We want to get our first powered walking exoskeletons into rehab clinics: light partial assist at the hips and knees for people who can stand and steer but tire quickly. They wear it over ordinary clothes and shoes, with both hands free. We'll build about 50 a year. Each one is shared between patients, so it has to fit people up to 100 kg with 370 to 440 mm from hip to knee, 370 to 400 mm from knee to ankle, hips 310 to 340 mm wide and shoe heels 75 to 85 mm wide.

Each powered joint should give 12 N m continuously and 29 N m at peak, and reach 400 degrees a second. I want 9 kg all in with the battery, and 2.5 hours of walking per charge. Stairs and deep knee bends matter: hip 90 degrees forward and 20 back, knee from straight to 100, ankle 35 each way, and a 10 degree step out to the side. It must pass a 700 mm doorway. It should sense what the wearer is trying to do and what lies ahead. One hand must be able to cut the power, and then nobody may be left with a locked leg: under 3 N m to swing any joint. Indoors and dry days only.

Aim for $6,000 a unit in parts and labour. A small prototype machine shop will build them. There's no money for moulds, and their deburring bowl takes nothing longer than 300 mm. Clinics are waiting, so choose things we can still change between lots.

---

**1. Loads to design for**

The drives set the first case: 29 N m at any hip or knee. The second is a stumble. A sideways push of 90 N on the sole, 450 mm below the knee, gives 90 × 0.45 = 40 N m across the leg. I allow the same up to the hip upright's hinge screws, 928 mm above the sole, where 40 / 0.928 = 43 N reaches it. The third is weight. The machine should stand on the floor, not hang on the wearer, so I allow 150 N down one leg: some 100 N of machine and half again for the step.

**2. A small motor at each joint, geared 27 to 1**

- Direct drive loses on mass. A 60 mm frameless motor gives 1.21 N m at the current I allow, from 192 g of stator, windings and rotor. For 29 N m that scales to 29 / 1.21 × 192 g = 4.6 kg a joint.
- One planetary stage of 27 to 1 loses on size. With a 12-tooth sun of module 0.6, the ring needs 26 × 12 = 312 teeth, 187 mm across.
- Two planetary stages need a second set of hardened gears. A belt stage needs two bought pulleys and a belt.

So the motor drives a 3 to 1 belt (16 to 48 teeth), then a 9 to 1 planetary set (sun 12, planets 42, ring 96). At 89 % efficiency that gives 0.5 × 27 × 0.89 = 12 N m rated and 1.21 × 27 × 0.89 = 29.1 N m peak. The belt pulls 1.21 N m / 7.64 mm = 158 N, of the 180 N it bears. The sun carries about 3.4 N m, or 3.4 / (3 × 0.0036) = 315 N on each mesh, so sun and planets are case-hardened steel. There is no brake: without power the legs must swing.

All four joints use the same drive. That makes lots of 200 a year out of 50 machines, which serves the cost aim.

**3. Keep the stumble out of the gears**

The output hub is also the planet carrier. It runs in two 25 × 37 × 7 angular contact bearings, back to back, whose load lines meet the axis 23 mm apart. A 40 N m tilt puts 40 / 0.023 = 1.7 kN on each, of 3 kN. The thigh link's three screws clamp the inner rings; three 4 mm dowels carry the torque.

Rubber-faced stop blocks catch the thigh link just beyond the controlled range. A cup turns with the link and keeps fingers out.

**4. Legs of flat 5 mm plate**

Tubes would need a machined fitting at each drive. A flat link is its own flange, and rows of holes set its length.

The weakest section is at the lower pair of the hip upright's hinge screws, where 27 mm of width remains: 40 000 / (27 × 5² / 6) = 356 MPa. Alloy 7075-T6 bears about 500. At 4 mm the stress would be 556 MPa, and 6061 yields near 275, so both lose. On the brief's longest leg, 100 mm longer than this one, the full 90 N would bring 90 × 1.028 = 92.5 N m and 822 MPa here, 90 × 850 / (30.5 × 5² / 6) = 602 MPa at the upper thigh link's top hole, 90 × 740 / (31 × 5² / 6) = 516 MPa at the lower thigh link's lower screw, and 90 × 0.92 / 0.023 = 3.6 kN on each hip bearing, of 3 kN. All four must be stronger, the bearings in every drive so that the drives stay alike, and the hinge worked out for it too. More metal round the holes in the rows isn't enough: at the first guard screw, close to the hip's hub, the upper thigh link would see 90 × 894 / (33 × 5² / 6) = 585 MPa, and there its size also sets the hub's screws, the stops and the guard. So the bearings have to be chosen first, then the links, then what fits round them.

The thigh sets from 355 to 490 mm and the shin from 350 to 430 mm.

**5. A waist that widens and still carries torque**

In a stride the hips pull in opposite directions, and their torques meet behind the back. A one-piece hoop would need several sizes. Two equal halves of 50 × 10 × 1.5 mm flat tube slide on a 7075 back bar instead, from 300 to 360 mm between the pads.

- Torsion in the tube: 29 000 / (2 × 48.5 × 8.5 × 1.5) = 23 MPa.
- In the bar, if the two 11.25 × 6.7 mm strips beside a lightening hole take it in torsion alone: about 120 MPa.
- When both hips pull the same way, each side stay passes 29 / 0.152 = 190 N to the top and bottom vest bands.

A passive hinge above each hip lets the leg go 15° out and 8° in.

**6. Hold the leg and the shoe without custom fitting**

Perforated PA12 shells push on the thigh and shin, with foam liners and 38 mm straps. Printing needs no mould, and a shell can change between lots.

A strap over the shoe would press on the instep. Two ribbed jaws grip the heel instead, from 70 to 90 mm wide, and one wing screw closes them. The ankle swings freely 45° each way.

**7. Supply, sensing and the stop**

Battery and controller ride in a bought daypack, bolted to a plate on the back bar. The battery holds 22.2 V × 6 Ah = 133 Wh. Level walking should take about 50 W.

Thigh modules read motion and muscle signals, and the heels read load. A pod on the chest looks ahead by laser and ultrasound. The stop button sits on the pod's end, and its two contacts open a relay and a solid-state switch separately.

**8. Cables that follow the length settings**

Each drive has a 5 mm power cable and a 3.5 mm bus cable. Every cable from the pack to a leg makes a turn of 36 mm radius inside the pack, which leaves about 200 mm to pay out. The longest thigh needs 120 mm more than the 370 mm setting. A clamp in each drive's cap takes the pull off the plugs.

**Making, at 50 machines a year**

- Links, stays and brackets: laser-cut 7075 sheet, with holes drilled in a jig. Only the thigh links' dowel holes are drilled and reamed on the mill, in one set-up, to lie within 0.02 mm. The lower thigh link (327 mm overall) and upper shin link (312 mm) don't fit the deburring bowl, so their edges are milled to a 0.4 mm chamfer.
- Housings and hubs: turned, with the main seats of each cut in one chucking, then drilled on the mill. Motor shafts: turned, with a milled flat.
- Planets and suns: hobbed, hardened, ground. Ring gears: broached.
- Belt cases, covers, hinge parts, jaws: milled.
- Heel plates and electronics tray: laser-cut and folded from 5052, which bends without cracking.
- Shells, caps, guards, pod, tray lid: printed in PA12.
- Bought: motors, bearings, belts, pulleys, encoders, battery, buckles, daypack.

**Assembly and service**

1. Build each drive from the output bearings outward, then add hub, planets, ring gear, belt case and motor.
2. Lead the belt on through the case's window, draw the motor out with 160 N and screw it tight.
3. Fit driver board, cables, cap, cable seal and clamp.
4. Bolt the drives to the hip upright and upper shin link, then add thigh links, ankle and heel.
5. Fit shells, straps and liners.
6. Join the hoop, hang the legs on it, add vest and pack, and lead the cables in.

For service, three screws free a driver cap once its cable clamp is off, and four screws at the hinge free a whole leg once its cables are disconnected.

**Check against the brief**

The model below still lacks the stronger links, bearings and hinge, the larger shells, and either a side hinge nearer the wearer's hip axis or cuffs that are free to slide. It can't be released before they are all made and every test named below is passed.

- 12 N m continuous: 12.0 by calculation, with no margin, so to be tested. 29 N m peak: 29.1 by calculation, as the drivers' limit is set to 1.21 N m: 1.21 × 27 × 0.89 = 29.1. A limit of 1.2 would miss by 0.2. That leans on the estimated 89 %, so the peak is to be tested as well.
- 400°/s: to be tested, also on a nearly empty battery. With a winding of 0.09 N m/A, rated torque would need about 17.0 + 2.8 = 19.8 V of the nominal 22.2, and a nearly empty battery, at some 18 V, would fall short. So the motors have a winding of 0.075 N m/A, which needs 14.1 + 2.3 = 16.4 V, at a fifth more current. For the peak, the drivers give 1.21 / 0.075 = 16.1 A in each motor phase. Full peak torque is expected only up to some 300°/s.
- 9 kg: missed. Trunk 3.1 + 2 × (1.0 + 0.97 + 1.37 + 0.27) = 10.3 kg estimated. I know no cheap cure: will the clinics take that, and a little more for the stronger links and bearings and the larger shells?
- 2.5 hours: not shown. 133 / 50 = 2.7 h takes a full charge, but the charger stops at 24.6 V of 25.2 to leave room for braking, which may use up the small margin. The 50 W is to be tested, and the usable charge with it; if they fall short, the battery must grow.
- Wearers up to 100 kg: missed, and to be tested with larger shells, which must be added and must leave the inner thigh to the strap. The shells come in one size, 146 mm clear inside the upper thigh liner: 459 mm round, for thighs well over 500. Closed round the inside of a 600 mm thigh, wall and liner would need 191 + 14 = 205 mm, and from link to midline there are only 194 to 204. How far a larger shell can reach round, and how it keeps its shape when open on the inside, has to be worked out.
- Hip width, heel width: met, with the ranges above.
- Leg lengths: the ranges above take them all, but missed for strength: on the longest leg, a full stumble overloads the hip upright, both thigh links and the hip bearings. The shortest leg, drawn here, isn't safe either: the full 90 N would bring 90 × 928 / (27 × 5² / 6) = 742 MPa at the upright, 90 × 750 / (30.5 × 5² / 6) = 531 MPa at the upper thigh link's top hole and 90 × 0.82 / 0.023 = 3.2 kN on each hip bearing.
- Motion: met by the joints' ranges: hip 100° forward and 30° back, knee 0 to 110°, ankle 45° each way, 15° outward. But the step out shifts the cuffs, which still has to be cured (see the weak spots).
- Doorway: met, 622 mm across the drives at the widest hoop.
- Under 3 N m unpowered: to be tested; I expect less than 2 of drag. With the thigh level, the weight of the machine's shin and foot adds about (1.37 + 0.27) × 9.81 × 0.37 = 6 N m at the hip. Does your limit include that? Then it's missed, and the leg must be lighter or balanced by a spring.
- Sensing and one-handed stop: provided; how well they read the wearer and the path is to be tested.
- Free hands, ordinary clothes and shoes: nothing is held in the hand, and the jaws grip the shoe's own heel; how well the electrodes read through clothes is to be tested.
- Dry use: suited; there is no weather rating.
- $6,000: not costed; prices for the parts and the shop's hours have to be added up before release. One common drive, flat links, a bought pack and no moulds serve it.

Weak spots:

- The side hinge isn't on the wearer's own hip axis, so the cuffs shift on the leg: it lies 128 mm higher, which makes 128 × sin 10° = 22 mm sideways at a 10° step out. The liners are only 4 mm thick, so the hinge must come nearer that axis or the cuffs must be free to slide; which of the two is still to be worked out.
- A stumble puts 2 to 3 kN on the hinge's stop faces, and 92.5 / 40 = 2.3 times that at the full 90 N on the longest leg. That and the heel grip need load tests before anyone walks in it.
- All four drives at their 12 A limit would draw 48 A through a 40 A fuse, which is for short peaks only. The main board holds their sum to 40 A, so that no blown fuse drops the assist on a stair. When all four pull at their peak, each then gets 10 × 22.2 = 222 W, of which 91 W heats the winding. That leaves (222 - 91) / (1.21 × 27) = 4.0 rad/s, or some 230°/s instead of 300.
- A change of leg length means paying out cable by hand.

design.py (build123d, millimetres) builds the pieces and their assembly, and ends with product, the parts list, where each made piece names the folder of its shop programs. Its other words: bodies: what moves as one, the first standing still; joins: how the copies of a body hold; joints: a tree, each at 0 in the pose drawn; stops: copies that meet at the end of a range; couples: gears, screws, belts and cables; cables: drawn only; order: each copy with the way it comes from, and how far; show: about six seconds of the product at work; yearly: how many are made in a year; spec: the ratings, loads, sizes and flows of such a product; drives: what moves each axis; tools: tool points with their payload; balances: it walks, flies, swims or balances; tolerances: datums, sizes and fits that matter, by piece. Part 1 of 5:

FILE: design.py
"""Slim powered leg exoskeleton: vest, daypack with battery and controller, and two legs with driven hips and knees."""

import functools
import math
from collections import namedtuple

from build123d import *


# ---------------------------------------------------------------- skeleton and pose
LEFT, RIGHT = -1, 1  # the sign of y; the wearer walks toward -x
SIDES = {LEFT: "left", RIGHT: "right"}
THIGH, SHIN, ANKLE_HEIGHT = 370, 370, 80
LEAN = 12.5  # of the trunk, forward
HIP_POSE, KNEE_POSE, ANKLE_POSE = {LEFT: 12.5, RIGHT: 62.5}, {LEFT: 22.5, RIGHT: 45}, {LEFT: 22.5, RIGHT: 17}
HIP_RANGE, KNEE_RANGE, ANKLE_RANGE, ABDUCTION_RANGE = (-30, 100), (0, 110), (-45, 45), (-8, 15)
HIP_STOPS, KNEE_STOPS = (-35, 105), (-0.5, 115)  # where the thigh link meets its stop pads
HIP_FACE = 200  # from the wearer's middle to the hip drive's mounting face

# ---------------------------------------------------------------- fasteners
PITCH = {2.5: 0.45, 3: 0.5, 4: 0.7, 5: 0.8, 6: 1}
CLEARANCE = {2.5: 2.9, 3: 3.4, 4: 4.5, 5: 5.5}
HEAD = {2.5: 4.5, 3: 5.5}
KEY = {2.5: 2, 3: 2, 4: 2.5, 5: 3, 6: 4}
SINK = 2.24  # countersunk head over thread, ISO 10642
EDGE = 0.3  # lead-in on turned edges

# ---------------------------------------------------------------- links: 7075 sheet, x along the link
LINK_T, LINK_W, RING_D = 5, 36, 88
LINK_GAP = 1.5  # between a drive's fixed link and the thigh link
LINK_EDGE = 0.4  # chamfer round both faces of the two links that are too long to tumble
HOLE_STEP = 10
UPRIGHT_L, UPPER_THIGH_L, LOWER_THIGH_L, UPPER_SHIN_L, LOWER_SHIN_L = 147, 240, 309, 268, 200
THIGH_ROW = range(70, 231, HOLE_STEP)  # from the hip: sets the thigh from 355 to 490
THIGH_BOLTS = (70, 110)
THIGH_TAPS = [THIGH - x - half for x in THIGH_BOLTS for half in (0, 1.5 * HOLE_STEP)]  # from the knee; the second pair gives 5 mm steps
SHIN_BOLTS = (238, 258)  # from the knee
SHIN_ROW = range(92, 193, HOLE_STEP)  # from the ankle: sets the shin from 350 to 430
THIGH_SHELL_BOLTS, SHIN_SHELL_BOLTS = (184, 226), (120, 142)  # from the hip, from the knee
THIGH_CLIP_BOLTS = [(x, -11) for x in (155, 215)]  # for the clips of the right knee's cables
P_CLIP_D, P_CLIP_W, P_CLIP_T, P_CLIP_REACH = 8, 10, 1.5, 12  # bundle, band, and from the bundle to the screw
STOP_RADII, STOP_T, STOP_R, STOP_PIN, STOP_PIN_L, STOP_PIN_ANGLE = (28, 42.5), 6, 35.5, 6, 10, 45  # a stop block fills what the thigh link doesn't sweep
STOP_SLOT = (STOP_PIN + 1, STOP_PIN + 0.03)  # length and width; it takes a block's second pin, and points at the first
LINK_DOWEL_HOLE, CASE_DOWEL_HOLE, DOWEL_POSITION = 4.03, 3.03, 0.02  # thigh link, ring gear and belt case slip over their dowels; the zone in which each dowel hole lies
STOP_PAD, STOP_PAD_AT = (18, STOP_T, 3), 27.7  # length, height, thickness; its middle along the thigh link
GUARD_D, GUARD_T, GUARD_GAP, GUARD_BOLTS = 90, 1.5, 0.8, (26, 38)
KNEE_FACE = HIP_FACE - LINK_T
THIGH_LINK_Z = -2 * LINK_T - LINK_GAP  # its inner face, from the drive's mounting face

# ---------------------------------------------------------------- drive: z outward from the mounting face, x toward the motor
DRIVE_D, BOLT_R = 72, 33
BEARINGS = {71805: (25, 37, 7, 28.8), 685: (5, 11, 5, 6.9), 688: (8, 16, 5, 10.6)}  # bore, outside, width, inner ring
MAIN_BORE, MAIN_OD, MAIN_W, _ = BEARINGS[71805]
SUN_JOURNAL, SUN_BEARING_OD, SMALL_W, _ = BEARINGS[685]
MOTOR_JOURNAL, MOTOR_BEARING_OD, _, _ = BEARINGS[688]
BEARING_FIT, JOURNAL_FIT, NEEDLE_FIT, PIN_FIT, DOWEL_FIT = 0.008, 0.004, 0.012, 0.025, 0.02  # interference of outer rings, inner rings (k5), needle cups (N6), pins and small dowels
SLIDE, BOND = 0.01, 0.02  # play of a bearing's ring that slides, and of one that is bonded
NOSE_D, ROOM_D, FLOOR_Z = 42, 60, 7
FOOT_CHAMFER, FOOT_POCKET_R, FOOT_POCKET_W, FOOT_POCKET_ARC, FOOT_POCKET_DEEP = 4.5, 26, 8, 24, 5  # they lighten the housing's mounting face
SNAP_Z, SNAP_GROOVE, SNAP_BORE, SNAP_PLAY = MAIN_W - LINK_T, 38.2, 33.6, 0.1
MAIN_Z = (-LINK_T, SNAP_Z + LINK_GAP)
BOSS_Z = MAIN_Z[1] + MAIN_W
MOUNT_R, HUB_BOLT_R = 27, 8
HUB_D, HUB_SHOULDER, HUB_Z, HUB_FLANGE_Z = 55, 28.4, -LINK_T - LINK_GAP, BOSS_Z + 1
HUB_END_Z = HUB_Z + 0.5  # the journal ends short of the link, by twice what its two bearings may lack in width
LEAD_D, LEAD_HOLE, LEAD_Z = 1.6, 3, 8.8  # way of the joint encoder's lead
ENCODER_BORE, ENCODER_OD, ENCODER_T, ENCODER_PILOT = 44, 54, 1.5, 0.6
READER_PEG, READER_PEG_L, READER_R, READER_ARC = 2, 2, 25.5, 40

MODULE, PRESSURE_ANGLE, BACKLASH = 0.6, 20, 0.05
CASE_DEPTH = 0.12  # of sun and planets: a fifth of the module, which leaves each tooth a tough core
SUN_TEETH, PLANET_TEETH, RING_TEETH, SHIFT = 12, 42, 96, 0.3  # 9 to 1
PLANETS, PLANET_R = 3, MODULE * (SUN_TEETH + PLANET_TEETH) / 2
GEAR_Z, GEAR_W = 15.5, 8
GEAR_TOP = GEAR_Z + GEAR_W
PLANET_FACE, PLANET_L, PLANET_BOSS = 7, 7.8, 14
PLANET_PIN, PLANET_PIN_L, NEEDLE_OD, NEEDLE_L = 6, 14, 10, 7
HUB_PIN_SEAT, PLATE_PIN_SEAT, PIN_VENT = 3.8, 2.3, 4  # a shoulder at each end shuts the pin in
CARRIER_D, CARRIER_T, CARRIER_BORE, POST_R, POST_D = 50, 3, 19, 19.5, 6
SUN_SHANK, SUN_FLAT, SUN_BEARING_Z = 6, 2.5, 10

BELT_PITCH, BELT_TEETH, BELT_W, BELT_Z = 3, 85, 9, 35.5  # 255-3GT-09: it bears 180 N, and carries 158 at the peak
SMALL_TEETH, LARGE_TEETH, OFFSET = 16, 48, 78.02  # 3 to 1; the offset is what that belt spans
PULLEY_FACE, PULLEY_FLANGE, PULLEY_HUB, PITCH_LINE = 10.3, 1.2, 12, 0.38
PULLEY_Z = BELT_Z - PULLEY_FACE / 2
PULLEY_BORE, PULLEY_FLAT, SET_SCREW_Z, PULLEY_TAP_R = 6, 2.5, BELT_Z, 12
GEAR_RATIO, BELT_RATIO = 1 + RING_TEETH / SUN_TEETH, LARGE_TEETH / SMALL_TEETH

CASE_Z, CASE_FLOOR, COVER_Z, COVER_T, CASE_WALL, CASE_BOSS = 27, 28.5, 42.5, 3, 1.8, 7
CASE_RECESS, CASE_HOLE, CASE_CORNER, BELT_WINDOW, COVER_POCKET = 59, 12, 3.5, 30, 1.5
SEAL_BORE, SEAL_OD, SEAL_W, SEAL_BOSS, SEAL_BOSS_Z, SEAL_SLEEVE_L = 10, 14, 3, 18, 24.5, 5  # between the greased gears and the dry belt
COVER_BOSS, COVER_BOSS_Z, COVER_HOLE, SUN_RELIEF, RELIEF = 20, 49.5, 52, 8, 0.6
WAVE, WAVE_GAP = (8.6, 10.8, 0.15, 1), 0.8  # the wave washer's bore, outside, sheet and height, and the room that it has
BELT_SLACK, BELT_TAKE_UP = 2.5, 0.5  # the motor shifts so far in to take the belt, and so far out
MOTOR_Z = COVER_Z + COVER_T

STATOR_OD, STATOR_BORE, STACK, STACK_Z, END_WINDING, STATOR_RIM = 60, 43, 10, 53, 4.5, 1.8
ROTOR_OD, ROTOR_BORE, ROTOR_Z, ROTOR_L, SLOTS, POLES = 41.8, 33, 51, 14, 18, 20
SHIELD_D, SHIELD_T, TUBE_D, TUBE_LIP, MOTOR_BEARING_Z = 61, 2, 21, 14, (46.5, 59)
TUBE_TOP = MOTOR_BEARING_Z[1] + SMALL_W
COLLAR_D, CUP_WALL, CUP_BOSS, SHAFT_TOP, MAGNET_D, MAGNET_T = 10.4, 2, 14, 69.5, 6, 2.5
CUP_Z = ROTOR_Z + ROTOR_L
LEDGE_Z, LEDGE_BORE, BOARD_Z, CAN_TOP, CAN_TOP_D = 68.5, 41, 71.5, 73, 68
O_RING_Z, O_RING_CORD, SKIRT_Z, SKIRT_PLAY = 67.5, 2, 69, 0.4  # the cap's skirt squeezes the O-ring by a quarter
FIN_Z, FIN_GAP, FIN_ROOT = (56.5, 61.5), 3.5, 63.5  # cooling grooves
NOTCH_Z = 72  # the rim is cut down to it under the plugs
DRIVER_D, DRIVER_T, DRIVER_BOLT_R, PHASE_R, PHASE_D = 52, 1.2, 22.8, 23.5, 1.6
CAP_TOP, CAP_D, CAP_WALL, CAP_BOLT_R, CAP_SEAT, CAP_WINDOW, PLUG_HOLE, PLUG_D = 80, 60, 1.5, 31.5, 75, 31, 12, 16
POWER_SOCKET, BUS_SOCKET, SIGNAL_SOCKET = (13, 10.2, 5.2), (4.1, 7, 4.25), (4.1, 8.25, 4.25)  # depth, width, height of an XT30PW, and of a JST GH of three and of four ways
DRIVER_SOCKET_X, DRIVER_SOCKET_Y = (25.5, 20.5), (0, -10.8, 10.8)  # mouths: power, bus, sensors
POWER_D, BUS_D, LEAD_APART = 5, 3.5, 1.5  # a drive's cables
HOOD_L, CABLE_SEAL_T, CABLE_PINCH, SEAL_SQUEEZE = 44, 3, 0.3, 1  # a rubber block shuts the cap's hood behind the plugs
CLAMP_L, CLAMP_BOLT_Y, CLAMP_GRIP, CLAMP_PLAY, TAPPING_PILOT = 9, 20, 0.85, 0.2, 2.4  # a bar behind that block squeezes each cable to so much of its diameter
PLUG_GRIP, DRIVER_HOLE = 8, 2.7
POWER_PINS, POWER_LEGS, LEG_RELIEF = [(12.4, 2.5), (12.4, -2.5)], [(22.4, 5.5), (22.4, -5.5)], 3.4  # the pins and the anchor legs of an XT30PW


def polar(radius, angles, centre=0):
    return [(centre + radius * math.cos(math.radians(a)), radius * math.sin(math.radians(a))) for a in angles]


MOUNT_HOLES = polar(MOUNT_R, range(30, 360, 60))
HUB_BOLTS, HUB_DOWELS = polar(HUB_BOLT_R, (0, 120, 240)), polar(HUB_BOLT_R, (60, 180, 300))
PLANET_ANGLES = [k * 360 / PLANETS for k in range(PLANETS)]
PLANET_HOLES, POST_HOLES = polar(PLANET_R, PLANET_ANGLES), polar(POST_R, [a + 60 for a in PLANET_ANGLES])
CASE_BOLTS, CASE_DOWELS = polar(BOLT_R, range(60, 301, 60)), polar(BOLT_R, (90, 270))
RING_HOLES = [point for point in polar(BOLT_R, range(0, 360, 15)) if point not in CASE_DOWELS]  # five take the case's screws, the rest lighten the ring gear
MOTOR_BOLTS, CAN_TAPS = polar(BOLT_R, (60, 120, 240, 300), OFFSET), polar(BOLT_R, range(0, 360, 60))
DRIVER_BOLTS, CAP_BOLTS, PHASE_HOLES = polar(DRIVER_BOLT_R, (90, 270)), polar(CAP_BOLT_R, (60, 180, 300)), polar(PHASE_R, (166, 180, 194))
READER_PEGS, SLOT_CENTRES = polar(READER_R, (-12, 12)), [(x + (BELT_TAKE_UP - BELT_SLACK) / 2, y) for x, y in MOTOR_BOLTS]

# ---------------------------------------------------------------- ankle and heel
ANKLE_D, ANKLE_BUSH_OD, ANKLE_FLANGE, ANKLE_BUSH_L, BUSH_FLANGE_T, THRUST_T = 14, 16, 22, 6, 1, 1.5
ANKLE_SPIGOT, ANKLE_HEAD, ANKLE_HEAD_T, ANKLE_FLATS, ANKLE_WASHER = 10, 26, 3, 24, (6.4, 18, 1.6)
ANKLE_END_PLAY = 0.3  # flange, bracket, thrust washer and pin together scatter by 0.24 at most
ANKLE_PIN_L = BUSH_FLANGE_T + LINK_T + THRUST_T + ANKLE_END_PLAY
ANKLE_STOP_R, ANKLE_STOP_D, ANKLE_STOP_L, ANKLE_SLOT_PLAY = 20, 8, 10, 0.3
BRACKET_R, BRACKET_FOOT, BRACKET_WAIST, BRACKET_LOW, HEEL_BOLT_Z = 28, 52, 40, 6, 16
HEEL_L, HEEL_FLAT, HEEL_T, HEEL_BEND, HEEL_WALL, HEEL_LIP, TREAD_T = 100, 100, 3, 3, 20, 15, 2
HEEL_BOLTS, HEEL_GRIPS, HEEL_CORNER = (-17, 17), (-38, 38), 8
JAW, JAW_GROOVES, JAW_GROOVE_L, JAW_GROOVE_W = (90, 14, 5), (-5.1, -1.7, 1.7, 5.1), 62, 2.8
SHOE_W, SHOE_SCREW_L = 80, 35  # the jaws take heels from 70 to 90 wide
WING_SPAN, WING_H, SWIVEL_D, SWIVEL_T, SWIVEL_SEAT = 26, 13, 10, 4, 1  # the wing screw and its pad
FORCE_W, FORCE_T, FORCE_TAIL_W, FORCE_AT, HEEL_PLUG = 44, 0.6, 7, 8.5, (10, 6, 3)  # the sensor lies so far behind the ankle that its tail climbs the wall between two nuts
CLIP, CLIP_RISE = (10, 8, 4), 2  # a stick-on clip for one lead
BRACKET_FACE = KNEE_FACE - LINK_T + BUSH_FLANGE_T
HEEL_Y = BRACKET_FACE - HEEL_T - HEEL_BEND - HEEL_FLAT / 2

# ---------------------------------------------------------------- leg shells and straps: d is measured down from the joint above
SHELL_WALL, LINER_T, VENT_D, PAD_W, INSERT_D, INSERT_L = 3, 4, 5, 32, 5, 6
BELLY, BELLY_SHIFT, BELLY_ANGLE = 3.5, 5, 245  # between the straps the wall swells by so much toward the saddle
STRAP_W, STRAP_T, STRAP_TAIL = 38, 1.5, 16
LEG_SPARE, VEST_SPARE, SPARE_GAP = 120, 180, 0.5  # webbing beyond the ladder lock, to pull on and to let out
BUCKLE_STRAP = 38  # width of the strap
BUCKLE_W = 43.5  # width
BUCKLE_H = 8.5  # thickness
BUCKLE_L = 63  # length, closed
BUCKLE_SOCKET = 41  # length of the socket
BUCKLE_SLOT = 4  # length of a strap slot
BUCKLE_BAR = 4  # width of a strap bar
BUCKLE_WALL = 1.5  # wall over the prongs
BUCKLE_RING = 7.5  # length of the socket's closed mouth
BUCKLE_SPAN, BUCKLE_SHIFT, LOOP_R = 58, 9.45, BUCKLE_H / 2 - STRAP_T  # between the webbing's loops; from their middle to the joint of the halves
RIVET_D, RIVET_HOLE, RIVET_SEAT, RIVET_SINK, RIVET_WASHER, STRAP_PINS = 3, 3.2, 5.8, 1.2, (3.2, 7, 0.5), (-9, 9)  # two rivets across each strap, their heads sunk under the liner
Shell = namedtuple("Shell", "y pad radii straps edges vents bolts saddle keeper rivets")
# edges: d, and the angles of the inner and the outer edge (0 is behind, 90 inside, 180 ahead, 270 outside); rivets: the angle at which each strap is fixed, unless it lies in the keeper
THIGH_SHELL = Shell(y=100.5, pad=83, radii=(80, 69), straps=(146, 264), bolts=THIGH_SHELL_BOLTS, saddle=(170, 240), keeper=82, rivets=(None, 180), vents=(range(184, 227, 21), 19),
                    edges=[(113, 92, 304), (120, 77, 320), (136, 71, 328), (166, 72, 337), (195, 58, 340), (225, 58, 332), (249, 72, 316), (274, 76, 306), (290, 82, 300), (298, 96, 290)])
SHIN_SHELL = Shell(y=117, pad=73, radii=(62, 55), straps=(64, 198), bolts=SHIN_SHELL_BOLTS, saddle=(88, 149), keeper=0, rivets=(230, 180), vents=(range(100, 170, 21), 22),
                   edges=[(42, 104, 284), (50, 88, 292), (68, 76, 300), (86, 72, 316), (104, 96, 328), (134, 118, 330), (160, 108, 326), (180, 80, 316), (208, 74, 306), (224, 80, 298), (231, 96, 288)])
LINER_W = 52
CALF_EDGES = [(45, -32, 36), (66, -37, 39), (84, -36, 48), (98, -30, 72), (112, -26, 96), (134, -25, 112), (156, -27, 104), (176, -22, 78)]  # d, outer and inner angle
ELECTRODE_D, ELECTRODE_T, ELECTRODE_ANGLES = 16, 1.5, (165, 195)
THIGH_SENSOR = (22, 24, 6)

# ---------------------------------------------------------------- trunk: x backward from the hip axis, z up the wearer's back
CHEST_X, BACK_X, WAIST_Y, FRONT_R, BACK_R = -128, 92, 168, 98, 62
FRAME_T, SPINE_W, SPINE_RIB, SPINE_RAIL, SPINE_FOOT, HIP_PAD_H = 3, 140, 20, 14, 32, 58
HOOP_Z, HOOP_T, HOOP_WALL, HOOP_AHEAD, KEY_HOLE = (103, 153), 10, 1.5, 25, 8.5  # flat tube 50 x 10 x 1.5
HOOP_MOUTH, WIDTH_STEPS, DEPTH_STEPS = 15, (0, 10, 20, 30), (0, 15)  # each half of the hoop draws out by so much, for 300 to 360 between the pads; the hinges set 74 or 89 ahead of the rear pad
FILL_H, FILL_T = 46.5, 6.7  # what slides in that tube, whose bore is left as extruded
BAR_L, BAR_BOSS, BAR_HOLE, BAR_PITCH, BAR_BOLT, SPINE_BOLT = 160, 28, 24, 29, (74, 16), (8, 16)  # the back bar, on which the halves slide
HOOP_INSERT_L, HOOP_INSERT_WINDOW = 56, (37, 31)
BAND_Z = (177, 253, 329)
STAY_W, STAY_FOOT, BAND_HOLE, WASHER_T = 30, 58, 4.2, 0.8  # side stays under the arms
PANEL_Z, PANEL_WRAP, PANEL_CORNER = (140, 352), 55, 10
PAD_T, PANEL_T = 8, 1.5
PIVOT_D, BUSH_OD, BUSH_FLANGE, BUSH_L = 8, 10, 15, 5.5
HINGE_Z, HINGE_OFF, EYE_L, LUG_T, LUG_W, HINGE_PIN_L = 128, 12, 36, 8, 36, 55
EYE_BOLTS = [(x, z) for x in (-10, 10) for z in (108, 139)]
EYE_RELIEFS = [((-3.5, -14), 8), ((6.5, -9.5), 7)]  # holes that lighten the eye
LUG_X, LUG_BOLTS = EYE_L / 2 + BUSH_FLANGE_T + 0.1, (-12, 12)
HINGE_Y = WAIST_Y + FRAME_T + HINGE_OFF
POD_SIZE, POD_Z, POD_WALL, POD_BOLT_Y = (28, 124, 30), 291, 2, 24

PACK_X, PACK_PAD, PACK_WALL = BACK_X + FRAME_T + STRAP_T, 6.5, 1.5
# rows of the daypack: x, half width, bottom, top
BAG = [(PACK_X, 134, 94, 530), (112, 143, 90, 536), (145, 150, 88, 532), (180, 150, 70, 518), (215, 146, 30, 498), (250, 138, 16, 474)]
LID = [BAG[-1], (262, 135, 13, 465), (274, 129, 12, 453), (284, 120, 14, 436)]
POCKET = [(LID[-1][0], 116, 18, 428), (305, 114, 4, 412), (326, 106, 8, 372), (345, 88, 30, 304), (354, 62, 66, 236)]
SHOULDER_Y, SHOULDER_W, SHOULDER_T, WEBBING_W = 88, 58, 9, 20
SHOULDER = [(114, 480), (104, 570), (66, 618), (12, 634), (-42, 625), (-92, 592), (-122, 535), (-130, 480)]
WEBBING = [(-129, 90, 495), (-128, 116, 448), (-92, 154, 402), (-48, 178, 340), (4, 184, 270), (58, 172, 200), (112, 112, 140)]
TAIL, HANDLE = [(138, -116, 130), (146, -134, 50), (151, -138, -50), (153, -138, -156)], [(204, -58, 462), (220, -48, 512), (232, 0, 538), (220, 48, 512), (204, 58, 462)]
SLEEVE = [(231, -92, 84), (232, -92, 10), (225, -92, -110), (210, -92, -240), (189, -92, -366)]
SLEEVE_D, SLEEVE_BORE, ZIP_W, ZIP_PROUD = 24, 21, 5, 4

# ---------------------------------------------------------------- electronics tray: x across the wearer, y up
TRAY_W, TRAY_L, TRAY_T, TRAY_BEND, TRAY_FLANGE, TRAY_Z, TRAY_GAP = 180, 260, 1, 1, 30, 256, 8
TRAY_BOLTS = [(x, z - TRAY_Z) for x in (-58, 58) for z in (203, 291)]  # between the bands
BATTERY, BATTERY_AT, HOLDER_WALL, HOLDER_EARS = (114, 72, 40), (0, 86), 1.5, 68
MAIN_BOARD, MAIN_AT, MAIN_LIFT, MAIN_INSET, MAIN_HOLE, STANDOFF_D = (100, 70, 1.6), (-32, -12), 6, 4, 3.2, 4.2
MAIN_HOLES = [(i * (MAIN_BOARD[0] / 2 - MAIN_INSET), j * (MAIN_BOARD[1] / 2 - MAIN_INSET)) for i in (-1, 1) for j in (-1, 1)]
# Sockets on the main board: number of ways, x, y, JST series. Two are alike only where their pin-outs are, so no plug fits a socket that would harm it
MAIN_PORTS = {"left hip": (3, -35.5, -29, "PH"), "left knee": (3, -25.5, -29, "PH"), "left thigh": (5, -13.5, -29, "PH"),
              "right thigh": (5, 13.5, -29, "PH"), "right knee": (3, 25.5, -29, "PH"), "right hip": (3, 35.5, -29, "PH"),
              "laser": (4, -35, 29, "PH"), "sonar": (4, -23, 29, "PH"), "stop": (4, -10.5, 29, "XH"), "keypad": (9, 7, 29, "PH"),
              "coil": (2, 23, 29, "PH"), "supply": (2, 32, 29, "XH"), "cut-off": (5, 39, -16, "XH")}
PORT_HEIGHT = {"PH": 6, "XH": 7}
# units with a screw ear at each end: size and place
UNITS = {"socket": ((16, 9, 10), (22, 37)), "fuse": ((40, 22, 18), (54, 13)), "relay": ((28, 28, 26), (54, -18)), "diode": ((24, 16, 8), (50, -70)),
         "terminals": ((84, 20, 22), (-26, -70)), "chopper": ((84, 30, 22), (-32, -112)), "cut-off": ((44, 26, 16), (55, -112))}
BATTERY_PLUG = (16, 8, 9)  # an XT60, as far as it stands out of its socket
XT60_NOSE = (13.4, 6, 7)
EAR, EAR_T = 5, 2
SWITCH_AT, CHARGE_AT, PANEL_HOLE_Z = -88, -56, 19
LID_H, LID_WALL, LID_PLAY, LID_SKIRT_Z, LID_RIB, LID_POST = 44, 1, 0.4, 27, 3, 9  # the tray's lid; heights are from the tray's floor
LID_BOLTS = [(-82, 120), (82, 120), (-82, -89), (82, -40)]
LID_WAY_Z, LID_WAY_H, LEG_WAYS, LEG_WAY_W, POD_WAY_Y, POD_WAY_W, LID_VENT = 38.5, 7, (-57, -20), 29, 20, 15, 2  # slots for the legs' cables in its lower end, and for the pod's in its side


# ================================================================ shapes that several pieces use
ON = (Align.CENTER, Align.CENTER, Align.MIN)
UNDER = (Align.CENTER, Align.CENTER, Align.MAX)


def level(z, points, up=True):
    """Places on the plane z, for holes that enter from above or from below."""
    return [Location((x, y, z), (0 if up else 180, 0, 0)) for x, y in points]


def facing(point, normal):
    return Plane(point, z_dir=normal).location


def broken(points, edge=EDGE):
    """A lathe profile of (diameter, z), anticlockwise, with a chamfer on each square outside corner."""
    out = []
    for before, here, after in zip(points[-1:] + points, points, points[1:] + points[:1]):
        a, p, b = (Vector(d / 2, z) for d, z in (before, here, after))
        u, v = (p - a).normalized(), (b - p).normalized()
        if here[0] and u.cross(v).Z > 0.99 and min((p - a).length, (b - p).length) > 2.4 * edge:
            out += [(2 * q.X, q.Y) for q in (p - u * edge, p + v * edge)]
        else:
            out.append(here)
    return out


def half_section(profile):
    with BuildSketch(Plane.XZ) as section:
        Polygon(*[(d / 2, z) for d, z in profile], align=None)
    return section.sketch


def turned(profile):
    with BuildPart() as part:
        revolve(half_section(profile), Axis.Z)
    return part.part


def ring(bore, outside, length, z=0):
    return [(bore, z), (outside, z), (outside, z + length), (bore, z + length)]


def drilled_depth(d, depth):
    return depth + 3 * PITCH[d]


def tapped(d, depth):
    """The room of a blind thread and of its pilot hole, down from z = 0."""
    pilot, deep = d - PITCH[d], drilled_depth(d, depth)
    return turned([(0, 0), (0, -deep), (pilot, -deep), (pilot, -depth), (d, -depth), (d, 0)])


def seat(d, depth):
    """The room of a bore with its lead-in, down from z = 0."""
    return turned([(0, 0), (0, -depth), (d, -depth), (d, -EDGE), (d + 2 * EDGE, 0)])


def sunk(d):
    """The room of a countersunk screw in a plate, down from z = 0."""
    head, hole = SINK * d, CLEARANCE[d]
    return turned([(0, 0), (0, -LINK_T), (hole, -LINK_T), (hole, (hole - head) / 2), (head, 0)])


def tooth_points(teeth, shift, backlash, root, tip):
    """One involute tooth on +x, as (radius, half angle) from root to tip."""
    alpha, pitch = math.radians(PRESSURE_ANGLE), MODULE * teeth / 2
    base = pitch * math.cos(alpha)
    half = (MODULE * (math.pi / 2 + 2 * shift * math.tan(alpha)) - backlash) / (2 * pitch) + math.tan(alpha) - alpha
    start = max(root, base)
    flank = [(r, half - math.tan(math.acos(base / r)) + math.acos(base / r)) for r in (start, (start + tip) / 2, tip)]
    return [(root, half)] * (root < base) + flank


def gear_outline(teeth, shift, inner=False):
    """A spur wheel; with inner, the room inside a ring gear."""
    pitch = MODULE * (teeth / 2 + shift)
    root, tip = pitch - MODULE * (1 if inner else 1.25), pitch + MODULE * (1.25 if inner else 1)
    flank = tooth_points(teeth, shift, -BACKLASH if inner else BACKLASH, root, tip)
    rising, falling = [[Vector(r * math.cos(a), side * r * math.sin(a)) for r, a in flank] for side in (-1, 1)]
    tooth = [Edge.make_three_point_arc(*points[-3:]) for points in (rising, falling)]
    tooth += [Edge.make_line(*points[:2]) for points in (rising, falling) if len(points) > 3]
    tooth += [Edge.make_line(rising[-1], falling[-1]), Edge.make_line(falling[0], rising[0].rotate(Axis.Z, 360 / teeth))]
    return Face(Wire([edge.rotate(Axis.Z, k * 360 / teeth) for k in range(teeth) for edge in tooth]))


# A bent strip in the XY plane: where one face starts, its heading, its thickness, and runs of (straight, bend to the left, inside radius).
Strip = namedtuple("Strip", "start heading t runs")


def strip_section(strip):
    here, way = Vector(strip.start), Vector(1, 0).rotate(Axis.Z, strip.heading)
    with BuildSketch() as section:
        with BuildLine():
            Line(here, here + way.rotate(Axis.Z, 90) * strip.t)
            for straight, angle, radius in strip.runs:
                left = way.rotate(Axis.Z, 90)
                if straight:
                    for face in (here, here + left * strip.t):
                        Line(face, face + way * straight)
                    here += way * straight
                if angle:
                    centre = here + left * (radius + strip.t if angle > 0 else -radius)
                    for face in (here, here + left * strip.t):
                        ThreePointArc(*[centre + (face - centre).rotate(Axis.Z, angle * f) for f in (0, 0.5, 1)])
                    here, way = centre + (here - centre).rotate(Axis.Z, angle), way.rotate(Axis.Z, angle)
            Line(here, here + way.rotate(Axis.Z, 90) * strip.t)
        make_face()
    return section.sketch


def bent(strip, width, z=0):
    with BuildPart() as part:
        extrude(Pos(0, 0, z) * strip_section(strip), amount=width / 2, both=True)
    return part.part


def arc_strip(outside, t, start, arc):
    return Strip(polar(outside, [start])[0], start + 90, t, [(0, arc, outside - t)])


def tangents(wheels):
    """Heading and length of webbing that runs anticlockwise from each circle (x, y, r) to the next."""
    spans = []
    for (x0, y0, r0), (x1, y1, r1) in zip(wheels, wheels[1:]):
        far = math.hypot(x1 - x0, y1 - y0)
        spans.append((math.degrees(math.atan2(y1 - y0, x1 - x0) - math.asin((r1 - r0) / far)), math.sqrt(far ** 2 - (r1 - r0) ** 2)))
    return spans


def spare_end(bar, heading, wheels, spare):
    """The free end, which lies back on its strap: where its tip is, its heading, and its runs up to and round the ladder's bar."""
    wheels = [(bar.X, bar.Y, LOOP_R)] + [(x, y, r + STRAP_T + SPARE_GAP) for x, y, r in wheels]
    spans, left = tangents(wheels), spare - STRAP_TAIL
    runs, bend = [], (-180 - (spans[0][0] - heading) % 360, LOOP_R)
    for (heading, length), (onward, _), (x, y, r) in zip(spans, spans[1:], wheels[1:]):
        runs.insert(0, (length, *bend))
        turn = min((onward - heading) % 360, math.degrees((left - length) / r))
        left, bend = left - length - math.radians(turn) * r, (-turn, r)
        if left < STRAP_T:
            tip = Vector(x, y) + Vector(STRAP_TAIL, -r).rotate(Axis.Z, heading + turn)
            return (tip.X, tip.Y), heading + turn + 180, [(STRAP_TAIL, *bend), *runs]


def strap_round(wheels, spare):
    """Webbing drawn anticlockwise round circles (x, y, r), with a loop at each end; and the place of the buckle between last and first."""
    spans = tangents(wheels[-1:] + wheels)
    heading, length = spans[0]
    way = Vector(1, 0).rotate(Axis.Z, heading)
    out, lead = way.rotate(Axis.Z, -90), (length - BUCKLE_SPAN) / 2
    middle = Vector(wheels[0][:2]) + out * (wheels[0][2] + STRAP_T + LOOP_R) - way * length / 2
    straights = [lead] + [span[1] for span in spans[1:]]
    turns = [(b[0] - a[0]) % 360 for a, b in zip(spans, spans[1:] + spans[:1])]
    tip, tip_heading, runs = spare_end(middle + way * BUCKLE_SPAN / 2, heading, wheels, spare)
    runs += [*zip(straights, turns, [w[2] for w in wheels]), (lead, -180, LOOP_R), (STRAP_TAIL, 0, 0)]
    return Strip(tip, tip_heading, STRAP_T, runs), Plane(middle, x_dir=way, z_dir=out).location * Pos(BUCKLE_SHIFT, 0, -BUCKLE_H / 2)


def leg_strap(radius, buckle_angle, link=None, sunk_by=0):
    """A strap round a shell of that radius; link: how far out the face of the link lies, if it goes over that too."""
    corner = 8
    first, last = [(*tuple(Vector(radius - sunk_by - corner, side * (BUCKLE_SPAN / 2 + 3)).rotate(Axis.Z, buckle_angle))[:2], corner) for side in (1, -1)]
    over = [(side * LINK_W / 2, 2 - link, 2) for side in (-1, 1)] if link else []
    return strap_round([first, (0, 0, radius), *over, last], LEG_SPARE)


# ================================================================ standard parts
def socket(af, top, depth):
    with BuildPart() as key:
        with BuildSketch(Plane.XY.offset(top)):
            RegularPolygon(af / 2, 6, major_radius=False)
        extrude(amount=-depth)
    return key.part


def shank(d, length):
    tip = 0.6 * PITCH[d]
    return [(0, -length), (d - 2 * tip, -length), (d, tip - length)]


def make_cap_screw(d, length):
    with BuildPart() as screw:
        revolve(half_section(shank(d, length) + [(d, 0), (HEAD[d], 0), (HEAD[d], 0.9 * d), (HEAD[d] - 0.2 * d, d), (0, d)]), Axis.Z)
        add(socket(d - 0.5, d, 0.55 * d), mode=Mode.SUBTRACT)
    return screw.part


def make_button_screw(d, length):
    with BuildPart() as screw:
        with BuildSketch(Plane.XZ):
            with BuildLine():
                Polyline((0.38 * d, 0.55 * d), (0, 0.55 * d), *[(x / 2, z) for x, z in shank(d, length)], (d / 2, 0), (0.95 * d, 0), (0.95 * d, 0.08 * d))
                RadiusArc((0.95 * d, 0.08 * d), (0.38 * d, 0.55 * d), -d)
            make_face()
        revolve(axis=Axis.Z)
        add(socket(KEY[d], 0.55 * d, 0.35 * d), mode=Mode.SUBTRACT)
    return screw.part


def make_sunk_screw(d, length):
    with BuildPart() as screw:
        revolve(half_section(shank(d, length) + [(d, (1 - SINK) * d / 2), (SINK * d, 0), (0, 0)]), Axis.Z)
        add(socket(KEY[d], 0, 0.4 * d), mode=Mode.SUBTRACT)
    return screw.part


def make_set_screw(d, length):
    with BuildPart() as screw:
        revolve(half_section(shank(d, length) + [(d, 0), (0, 0)]), Axis.Z)
        add(socket(d / 2, 0, 0.4 * d), mode=Mode.SUBTRACT)
    return screw.part


def make_tapping_screw():  # 2.9 x 9.5
    return turned([(0, -9.5), (0.6, -9.5), (2.9, -7.2), (2.9, 0), (5.6, 0), (5.6, 1.3), (3.7, 2.4), (1.6, 2.4), (0, 0.8)])


def make_lock_nut(d):  # ISO 10511
    flats = {3: 5.5, 4: 7}[d]
    with BuildPart() as nut:
        add(socket(flats, 0.8 * d, 0.8 * d))
        Cylinder(0.47 * flats, d + 1, align=ON)
        Hole(d / 2)
    return nut.part


def make_rivet(d, grip):
    with BuildPart() as rivet:
        with BuildSketch(Plane.XZ):
            with BuildLine():
                Polyline((0.875 * d, 0), (d / 2, 0), (d / 2, -grip), (0.875 * d, -grip))
                RadiusArc((0.875 * d, -grip), (0, -grip - 0.6 * d), 0.94 * d)
                Line((0, -grip - 0.6 * d), (0, 0.6 * d))
                RadiusArc((0, 0.6 * d), (0.875 * d, 0), 0.94 * d)
            make_face()
        revolve(axis=Axis.Z)
    return rivet.part


def make_stud(d, length):
    tip = 0.12 * d
    return turned([(0, 0), (d, 0), (d, length - tip), (d - 2 * tip, length), (0, length)])


def make_dowel(d, length):
    return turned(broken(ring(0, d, length), 0.1 * d))


def make_inner_ring(name):
    bore, _, width, land = BEARINGS[name]
    return turned(broken(ring(bore, land, width), 0.2))


def make_outer_ring(name):
    _, outside, width, land = BEARINGS[name]
    return turned(broken(ring(land + 0.5, outside, width)))


def make_bush(bore, outside, flange, length):
    return turned([(bore + 0.04, BUSH_FLANGE_T - length), (outside - 0.6, BUSH_FLANGE_T - length), (outside, BUSH_FLANGE_T - length + 0.8), (outside, 0),
                   (flange, 0), (flange, BUSH_FLANGE_T), (bore + 0.04, BUSH_FLANGE_T)])


def make_wave_washer():
    bore, outside, sheet, height = WAVE
    rims = [Edge.make_spline([(*polar(d / 2, [a])[0], (height - sheet) * (1 + math.cos(math.radians(3 * a))) / 2) for a in range(0, 360, 10)], periodic=True) for d in (bore, outside)]
    with BuildPart() as washer:
        extrude(Face.make_surface_from_curves(*rims), amount=sheet, dir=(0, 0, 1))
    return washer.part


def make_o_ring():
    with BuildPart() as o_ring:
        Torus((CAN_TOP_D + O_RING_CORD) / 2, O_RING_CORD / 2)
    return o_ring.part


def make_shaft_seal():  # its lip faces the grease at z = 0
    return turned([(SEAL_BORE, 0.6), (SEAL_BORE + 0.8, 0.2), (SEAL_BORE + 1.6, 2), (SEAL_OD - 1.4, 2), (SEAL_OD - 1.4, 0), (SEAL_OD - 0.4, 0), (SEAL_OD, 0.4), (SEAL_OD, SEAL_W), (SEAL_BORE + 0.8, SEAL_W)])


SWIVEL_NECK = ring(0, 3, SWIVEL_T - 1.5)  # the ball on which the pad swivels


def make_wing_screw():
    lobe, boss = WING_SPAN / 6, WING_H / 2
    with BuildPart() as screw:
        revolve(half_section(shank(5, SHOE_SCREW_L) + [(5, 0), (11, 0), (9, boss), (0, boss)]), Axis.Z)
        with Locations((0, 0, -SHOE_SCREW_L - SWIVEL_NECK[-1][1])):
            add(turned(SWIVEL_NECK))
        for side in (-1, 1):
            with BuildSketch(Plane.XZ):
                with BuildLine():
                    tip = [(side * (WING_SPAN / 2 - lobe + x), WING_H - lobe + z) for x, z in polar(lobe, (-45, 45, 135))]
                    Polyline(tip[-1], (0, boss), (0, 1), (side * 4, 1), tip[0])
                    ThreePointArc(*tip)
                make_face()
            extrude(amount=1.4, both=True)
    return screw.part


def make_swivel_pad():
    """Its face lies on z = 0."""
    neck, deep = SWIVEL_NECK[2]
    return turned(broken([(0, 0), (SWIVEL_D, 0), (SWIVEL_D, SWIVEL_T), (neck, SWIVEL_T), (neck, SWIVEL_T - deep), (0, SWIVEL_T - deep)]))


def make_p_clip():
    """Screwed shut: the screw stands on the origin, and the bundle runs along x."""
    radius, end = P_CLIP_D / 2 + P_CLIP_T, P_CLIP_W / 2
    with BuildPart() as clip:
        with BuildSketch(Plane.YZ):
            with Locations((-P_CLIP_REACH, 0)):
                Rectangle(P_CLIP_REACH + end, 2 * P_CLIP_T, align=(Align.MIN, Align.MIN))
            with Locations((-P_CLIP_REACH, radius)):
                Circle(radius)
                Circle(P_CLIP_D / 2, mode=Mode.SUBTRACT)
        extrude(amount=P_CLIP_W / 2, both=True)
        fillet(clip.edges().filter_by(Axis.Z).group_by(Axis.Y)[-1], 0.4 * P_CLIP_W)
        Hole(2.2, 2 * P_CLIP_T)
    return clip.part


def make_clip():
    """The lead runs along x."""
    with BuildPart() as clip:
        Box(*CLIP, align=ON)
        fillet(clip.edges().filter_by(Axis.X).group_by(Axis.Z)[-1], 2.5)
        with BuildSketch(Plane.YZ):
            with Locations((0, CLIP_RISE)):
                Circle(LEAD_D / 2)
                Rectangle(0.6 * LEAD_D, CLIP[2], align=(Align.CENTER, Align.MIN))
        extrude(amount=CLIP[0], both=True, mode=Mode.SUBTRACT)
    return clip.part


def make_socket(size):
    """A keyed board socket: its mouth lies at x = 0 and faces +x."""
    depth, width, height = size
    with BuildPart() as body:
        Box(depth, width, height, align=(Align.MAX, Align.CENTER, Align.MIN))
        add(plug_nose(size, 0.1), mode=Mode.SUBTRACT)
    return body.part


def plug_nose(size, play):
    depth, width, height = size
    with BuildPart() as nose:
        with BuildSketch(Plane.YZ):
            with Locations((0, height / 2)):
                Rectangle(width - 1.6 + play, height - 1.6 + play)
            chamfer(vertices().group_by(Axis.X)[0], 0.8)  # the key
        extrude(amount=-0.55 * depth)
    return nose.part


def make_plug(size):
    with BuildPart() as plug:
        Box(PLUG_GRIP, *size[1:], align=(Align.MIN, Align.CENTER, Align.CENTER))
        with Locations((0, 0, -size[2] / 2)):
            add(plug_nose(size, 0))
    return plug.part


# ================================================================ the drive, the same at both hips and both knees
# The output bearings stand back to back, so that their load lines meet the axis 23 apart: 40 N m of tilt is 1.7 kN on each, of the 3 kN that it bears at rest.
# They are a matched pair, pressed on the hub and into the housing. The thigh link's three screws clamp their inner rings and both spacers against the hub's shoulder, which preloads them.
# Each small bearing is pressed by one ring only. The sun's lower one is pressed into the hub and slides on the shaft; its upper one is pressed onto the shaft,
# and slides in the cover against a wave washer. The motor's two are pressed onto their shaft, and are then bonded in the end shield with retaining compound for 150 C.
MAIN_SEAT, SUN_BORE, COVER_BORE, MOTOR_SEAT = MAIN_OD - BEARING_FIT, SUN_BEARING_OD - BEARING_FIT, SUN_BEARING_OD + SLIDE, MOTOR_BEARING_OD + BOND
HOUSING = broken([(MAIN_SEAT, -LINK_T), (NOSE_D - 0.05, -LINK_T), (NOSE_D - 0.05, 0), (DRIVE_D - 2 * FOOT_CHAMFER, 0), (DRIVE_D, FOOT_CHAMFER), (DRIVE_D, GEAR_Z),
                  (ROOM_D, GEAR_Z), (ROOM_D, BOSS_Z), (MAIN_SEAT, BOSS_Z)])
HOUSING_TAP, HOUSING_DOWEL, CASE_DOWEL_L, COVER_DOWEL_L = 7, 4, 16, 8


def foot_pockets(width=FOOT_POCKET_W):
    """Between the mounting screws, but not under the encoder's reader."""
    with BuildSketch() as pockets:
        for a in range(60, 360, 60):
            SlotArc(Edge.make_circle(FOOT_POCKET_R, start_angle=a - FOOT_POCKET_ARC / 2, end_angle=a + FOOT_POCKET_ARC / 2), width)
    return pockets.sketch


def make_housing():
    with BuildPart() as housing:
        revolve(half_section(HOUSING), Axis.Z)
        revolve(half_section(ring(0, SNAP_GROOVE, LINK_GAP + SNAP_PLAY, SNAP_Z - SNAP_PLAY / 2)), Axis.Z, mode=Mode.SUBTRACT)
        revolve(half_section(ring(NOSE_D, ROOM_D, BOSS_Z - FLOOR_Z, FLOOR_Z)), Axis.Z, mode=Mode.SUBTRACT)  # room for the encoder's reader
        extrude(foot_pockets(), amount=FOOT_POCKET_DEEP, dir=(0, 0, 1), mode=Mode.SUBTRACT)
        with Locations(*level(FLOOR_Z, READER_PEGS)):
            Hole(READER_PEG / 2, READER_PEG_L + 0.5)
        with Locations(*level(0, MOUNT_HOLES)):
            Cylinder(2, FLOOR_Z, align=ON, mode=Mode.SUBTRACT)
        with Locations(*level(GEAR_Z, CASE_BOLTS)):
            add(tapped(3, HOUSING_TAP), mode=Mode.SUBTRACT)
        with Locations(*level(GEAR_Z, CASE_DOWELS)):
            Hole((3 - DOWEL_FIT) / 2, HOUSING_DOWEL)
        with Locations(Location((DRIVE_D / 2, 0, LEAD_Z), (0, 90, 0))):
            Hole(LEAD_HOLE / 2, (DRIVE_D - ROOM_D) / 2 + 1)
    return housing.part


def make_grommet():
    wall = (DRIVE_D - ROOM_D) / 2
    return turned([(LEAD_D, -wall), (LEAD_HOLE, -wall), (LEAD_HOLE, 0), (LEAD_HOLE + 2.5, 0), (LEAD_HOLE + 2.5, 1), (LEAD_HOLE, 3), (LEAD_D, 3)])


SUN_SEAT = [(SUN_BORE, SUN_BEARING_Z), (SUN_RELIEF, SUN_BEARING_Z), (SUN_RELIEF, SUN_BEARING_Z - RELIEF), (0, SUN_BEARING_Z - RELIEF)]
PILOT_D, PILOT_Z = ENCODER_BORE - 2 * BOND, HUB_FLANGE_Z - ENCODER_PILOT  # centres the encoder's ring
HUB_JOURNAL = MAIN_BORE + JOURNAL_FIT
HUB = broken([(0, HUB_END_Z), (HUB_JOURNAL, HUB_END_Z), (HUB_JOURNAL, BOSS_Z), (HUB_SHOULDER, BOSS_Z), (HUB_SHOULDER, PILOT_Z), (PILOT_D, PILOT_Z), (PILOT_D, HUB_FLANGE_Z), (HUB_D, HUB_FLANGE_Z),
              (HUB_D, GEAR_Z), (SUN_BORE, GEAR_Z), *SUN_SEAT])
HUB_TAP, HUB_DOWEL = 8, 7


def make_hub():
    """Output shaft and planet carrier in one."""
    with BuildPart() as hub:
        revolve(half_section(HUB), Axis.Z)
        with Locations(*level(GEAR_Z, PLANET_HOLES)):
            CounterBoreHole(PIN_VENT / 2, (PLANET_PIN - PIN_FIT) / 2, HUB_PIN_SEAT, GEAR_Z - PILOT_Z)
        with Locations(*level(GEAR_Z, POST_HOLES)):
            Hole(1.5, GEAR_Z - PILOT_Z)
        with Locations(*level(HUB_END_Z, HUB_BOLTS, up=False)):
            add(tapped(4, HUB_TAP), mode=Mode.SUBTRACT)
        with Locations(*level(HUB_END_Z, HUB_DOWELS, up=False)):
            Hole((4 - DOWEL_FIT) / 2, HUB_DOWEL)
    return hub.part


HUB_SPACER = ring(MAIN_BORE + 0.1, HUB_SHOULDER, LINK_GAP)  # ground to the thickness of its drive's snap ring, which lies between the outer rings


def make_hub_spacer():
    return turned(HUB_SPACER)


def make_carrier_plate():
    with BuildPart() as plate:
        Cylinder(CARRIER_D / 2, CARRIER_T, align=ON)
        Hole(CARRIER_BORE / 2)
        with Locations(*level(0, PLANET_HOLES, up=False)):
            CounterBoreHole(PIN_VENT / 2, PLANET_PIN / 2, PLATE_PIN_SEAT, CARRIER_T)
        with Locations(*level(CARRIER_T, POST_HOLES)):
            add(sunk(3), mode=Mode.SUBTRACT)
    return plate.part


def tip_d(teeth, shift):
    return MODULE * (teeth + 2 + 2 * shift)


PLANET_SIDE, PLANET_BORE = (PLANET_L - PLANET_FACE) / 2, NEEDLE_OD - NEEDLE_FIT


def planet_blank(bore):
    """With a thrust face standing out on each side."""
    tip = tip_d(PLANET_TEETH, -SHIFT)
    return [(bore + 2 * EDGE, 0), (PLANET_BOSS, 0), (PLANET_BOSS, PLANET_SIDE), (tip, PLANET_SIDE), (tip, PLANET_L - PLANET_SIDE), (PLANET_BOSS, PLANET_L - PLANET_SIDE),
            (PLANET_BOSS, PLANET_L), (bore + 2 * EDGE, PLANET_L), (bore, PLANET_L - EDGE), (bore, EDGE)]

def make_planet():
    with BuildPart() as planet:
        extrude(Pos(0, 0, PLANET_SIDE) * gear_outline(PLANET_TEETH, -SHIFT), amount=PLANET_FACE, dir=(0, 0, 1))
        Cylinder(PLANET_BOSS / 2, PLANET_L, align=ON)  # thrust faces
        with Locations(*level(PLANET_L, [(0, 0)]), *level(0, [(0, 0)], up=False)):
            add(seat(PLANET_BORE, PLANET_L / 2), mode=Mode.SUBTRACT)
    return planet.part


SUN_FOOT, SUN_TOP = GEAR_Z + 0.3, GEAR_TOP + 0.5
SUN_SLIDE_D, SUN_SEAT_D = SUN_JOURNAL - SLIDE, SUN_JOURNAL + JOURNAL_FIT
SUN = [(0, SUN_BEARING_Z), (SUN_JOURNAL - 0.6, SUN_BEARING_Z), (SUN_SLIDE_D, SUN_BEARING_Z + EDGE), (SUN_SLIDE_D, SUN_BEARING_Z + SMALL_W), (SUN_SHANK, SUN_BEARING_Z + SMALL_W),
       (SUN_SHANK, COVER_Z), (SUN_SEAT_D, COVER_Z), (SUN_SEAT_D, COVER_Z + SMALL_W - EDGE), (SUN_JOURNAL - 0.6, COVER_Z + SMALL_W), (0, COVER_Z + SMALL_W)]
SUN_FLAT_Z = PULLEY_Z - PULLEY_FLANGE


def make_sun_shaft():
    with BuildPart() as shaft:
        revolve(half_section(SUN), Axis.Z)
        extrude(Pos(0, 0, SUN_FOOT) * gear_outline(SUN_TEETH, SHIFT), amount=SUN_TOP - SUN_FOOT, dir=(0, 0, 1))
        with Locations((SUN_FLAT, 0, SUN_FLAT_Z)):
            Box(SUN_SHANK, SUN_SHANK, COVER_Z - SUN_FLAT_Z, align=(Align.MIN, Align.CENTER, Align.MIN), mode=Mode.SUBTRACT)  # drives the large pulley
    return shaft.part


SEAL_SLEEVE = broken(ring(SUN_SHANK - DOWEL_FIT, SEAL_BORE, SEAL_SLEEVE_L, SUN_TOP))  # wider than the sun's teeth, so that they pass through the seal


def make_seal_sleeve():
    return turned(SEAL_SLEEVE)


RING_ROOT, RING_BORE, RING_LEAD = 59, 55.6, 0.5  # the teeth's ends are chamfered, so that they slide into mesh
RING_BLANK = [(RING_ROOT, 0), (DRIVE_D - 2 * EDGE, 0), (DRIVE_D, EDGE), (DRIVE_D, GEAR_W - EDGE), (DRIVE_D - 2 * EDGE, GEAR_W), (RING_ROOT, GEAR_W), (RING_BORE, GEAR_W - RING_LEAD), (RING_BORE, RING_LEAD)]


def ring_gear_room():
    return gear_outline(RING_TEETH, -SHIFT, inner=True)


def make_ring_gear():
    with BuildPart() as gear:
        revolve(half_section(RING_BLANK), Axis.Z)
        extrude(ring_gear_room(), amount=GEAR_W, dir=(0, 0, 1), mode=Mode.SUBTRACT)
        with Locations(*RING_HOLES):
            Hole(CLEARANCE[3] / 2)
        with Locations(*CASE_DOWELS):
            Hole(CASE_DOWEL_HOLE / 2)
    return gear.part


def case_outline(inset=0):
    with BuildSketch() as outline:
        SlotCenterPoint((OFFSET / 2, 0), (OFFSET, 0), DRIVE_D - 2 * inset)
    return outline.sketch


def belt_room():
    wall = case_outline(CASE_WALL)
    with BuildSketch() as room:
        add(wall)
        for points, width in ((CASE_BOLTS + CASE_DOWELS, CASE_BOSS), (SLOT_CENTRES, CASE_BOSS + BELT_SLACK + BELT_TAKE_UP)):
            with Locations(*points):
                if width > CASE_BOSS:
                    SlotOverall(width, CASE_BOSS, mode=Mode.SUBTRACT)
                else:
                    Circle(width / 2, mode=Mode.SUBTRACT)
            with Locations(*[(x, y + math.copysign(CASE_BOSS / 2, y)) for x, y in points if 1 < x < OFFSET]):  # these bosses reach out to the straight walls
                Rectangle(width, CASE_BOSS, mode=Mode.SUBTRACT)
        plain = [v.center() for v in wall.vertices()]
        fillet([v for v in room.vertices() if wall.wire().distance_to(v) < 0.01 and v.center() not in plain], CASE_CORNER)
    return room.sketch


MOTOR_SLOT = CLEARANCE[3] + BELT_SLACK + BELT_TAKE_UP


def motor_slots():
    with BuildSketch() as slots:
        with Locations(*SLOT_CENTRES):
            SlotOverall(MOTOR_SLOT, CLEARANCE[3])
    return slots.sketch


def make_belt_case():
    with BuildPart() as case:
        extrude(Pos(0, 0, CASE_Z) * case_outline(), amount=COVER_Z - CASE_Z)
        revolve(half_section(ring(CASE_RECESS, DRIVE_D, CASE_Z - GEAR_TOP, GEAR_TOP)), Axis.Z)  # seat on the ring gear
        extrude(Pos(0, 0, CASE_FLOOR) * belt_room(), amount=COVER_Z - CASE_FLOOR, mode=Mode.SUBTRACT)
        extrude(motor_slots(), amount=COVER_Z, mode=Mode.SUBTRACT)
        revolve(half_section(ring(0, SEAL_BOSS, CASE_Z - SEAL_BOSS_Z, SEAL_BOSS_Z)), Axis.Z)
        Hole(CASE_HOLE / 2, COVER_Z)
        with Locations((0, 0, CASE_FLOOR)):
            add(seat(SEAL_OD, SEAL_W), mode=Mode.SUBTRACT)
        with Locations((OFFSET, 0)):  # here a finger leads the belt onto the small pulley, and mesh and tension are checked
            Hole(BELT_WINDOW / 2, COVER_Z)
        with Locations(*CASE_BOLTS):
            Hole(CLEARANCE[3] / 2, COVER_Z)
        with Locations(*CASE_DOWELS):
            Hole(CASE_DOWEL_HOLE / 2, COVER_Z)
    return case.part


def make_window_plug():
    """Its groove takes the belt case's floor, from z = 0 up."""
    floor = CASE_FLOOR - CASE_Z
    return turned([(0, -1.2), (BELT_WINDOW + 3, -1.2), (BELT_WINDOW + 4, 0), (BELT_WINDOW, 0), (BELT_WINDOW, floor), (BELT_WINDOW + 1.2, floor), (BELT_WINDOW - 1, floor + 1), (BELT_WINDOW - 3, floor + 1),
                   (BELT_WINDOW - 3, 0), (0, 0)])


def make_belt_cover():
    with BuildPart() as cover:
        extrude(Pos(0, 0, COVER_Z) * case_outline(), amount=COVER_T)
        extrude(Pos(0, 0, COVER_Z) * belt_room(), amount=COVER_POCKET, mode=Mode.SUBTRACT)
        with Locations((0, 0, COVER_Z)):
            Cylinder(COVER_BOSS / 2, COVER_BOSS_Z - COVER_Z, align=ON)
        with Locations(*level(COVER_Z, [(0, 0)], up=False)):
            add(seat(COVER_BORE, SMALL_W + WAVE_GAP), mode=Mode.SUBTRACT)
        extrude(motor_slots(), amount=MOTOR_Z, mode=Mode.SUBTRACT)
        with Locations((OFFSET, 0)):
            Hole(COVER_HOLE / 2, MOTOR_Z)
        with Locations(*CASE_BOLTS):
            Hole(CLEARANCE[3] / 2, MOTOR_Z)
        with Locations(*CASE_DOWELS):
            Hole((3 - DOWEL_FIT) / 2, MOTOR_Z)
    return cover.part


def pitch_r(teeth):
    return teeth * BELT_PITCH / math.tau


def pulley_teeth(teeth):
    with BuildSketch(Plane.XY.offset(PULLEY_Z)) as wheel:
        Circle(pitch_r(teeth) - PITCH_LINE)
        with PolarLocations(pitch_r(teeth) - PITCH_LINE - 0.25, teeth):
            Circle(1.03, mode=Mode.SUBTRACT)  # the 3GT groove
    return wheel.sketch


def make_large_pulley():
    rim = 2 * pitch_r(LARGE_TEETH)
    with BuildPart() as pulley:
        extrude(pulley_teeth(LARGE_TEETH), amount=PULLEY_FACE)
        for z in (SUN_FLAT_Z, PULLEY_Z + PULLEY_FACE):
            revolve(half_section(ring(0, rim + 4, PULLEY_FLANGE, z)), Axis.Z)
        with BuildSketch(Plane.XY.offset(SUN_FLAT_Z)):
            Circle(SUN_SHANK / 2)
            split(bisect_by=Plane.YZ.offset(SUN_FLAT), keep=Keep.BOTTOM)
            with PolarLocations(rim / 3.5, 6, start_angle=30):
                Circle(rim / 11)
        extrude(amount=PULLEY_FACE + 2 * PULLEY_FLANGE, mode=Mode.SUBTRACT)
        with Locations(Location((rim / 2, 0, SET_SCREW_Z), (0, 90, 0))):
            CounterBoreHole(1.5, CLEARANCE[3] / 2, rim / 2 - PULLEY_TAP_R, rim / 2)
    return pulley.part


def make_small_pulley():
    top, flange = PULLEY_Z + PULLEY_FACE, 2 * pitch_r(SMALL_TEETH) + 3
    with BuildPart() as pulley:
        extrude(pulley_teeth(SMALL_TEETH), amount=PULLEY_FACE)
        revolve(half_section([(PULLEY_HUB, PULLEY_Z), (flange, PULLEY_Z), (flange, PULLEY_Z + 1.6)]), Axis.Z, mode=Mode.SUBTRACT)  # lead-in for the belt
        revolve(half_section([(0, top), (flange, top), (flange, top + PULLEY_FLANGE), (PULLEY_HUB, top + PULLEY_FLANGE), (PULLEY_HUB, MOTOR_BEARING_Z[0] - 1),
                              (COLLAR_D, MOTOR_BEARING_Z[0]), (0, MOTOR_BEARING_Z[0])]), Axis.Z)
        with BuildSketch(Plane.XY.offset(PULLEY_Z)):
            Circle(PULLEY_BORE / 2)
            split(bisect_by=Plane.YZ.offset(PULLEY_FLAT), keep=Keep.BOTTOM)
        extrude(amount=MOTOR_FLAT_L, mode=Mode.SUBTRACT)
        with Locations(Location((PULLEY_HUB / 2, 0, SET_SCREW_Z), (0, 90, 0))):
            Hole(1.5, PULLEY_HUB / 2)
    return pulley.part
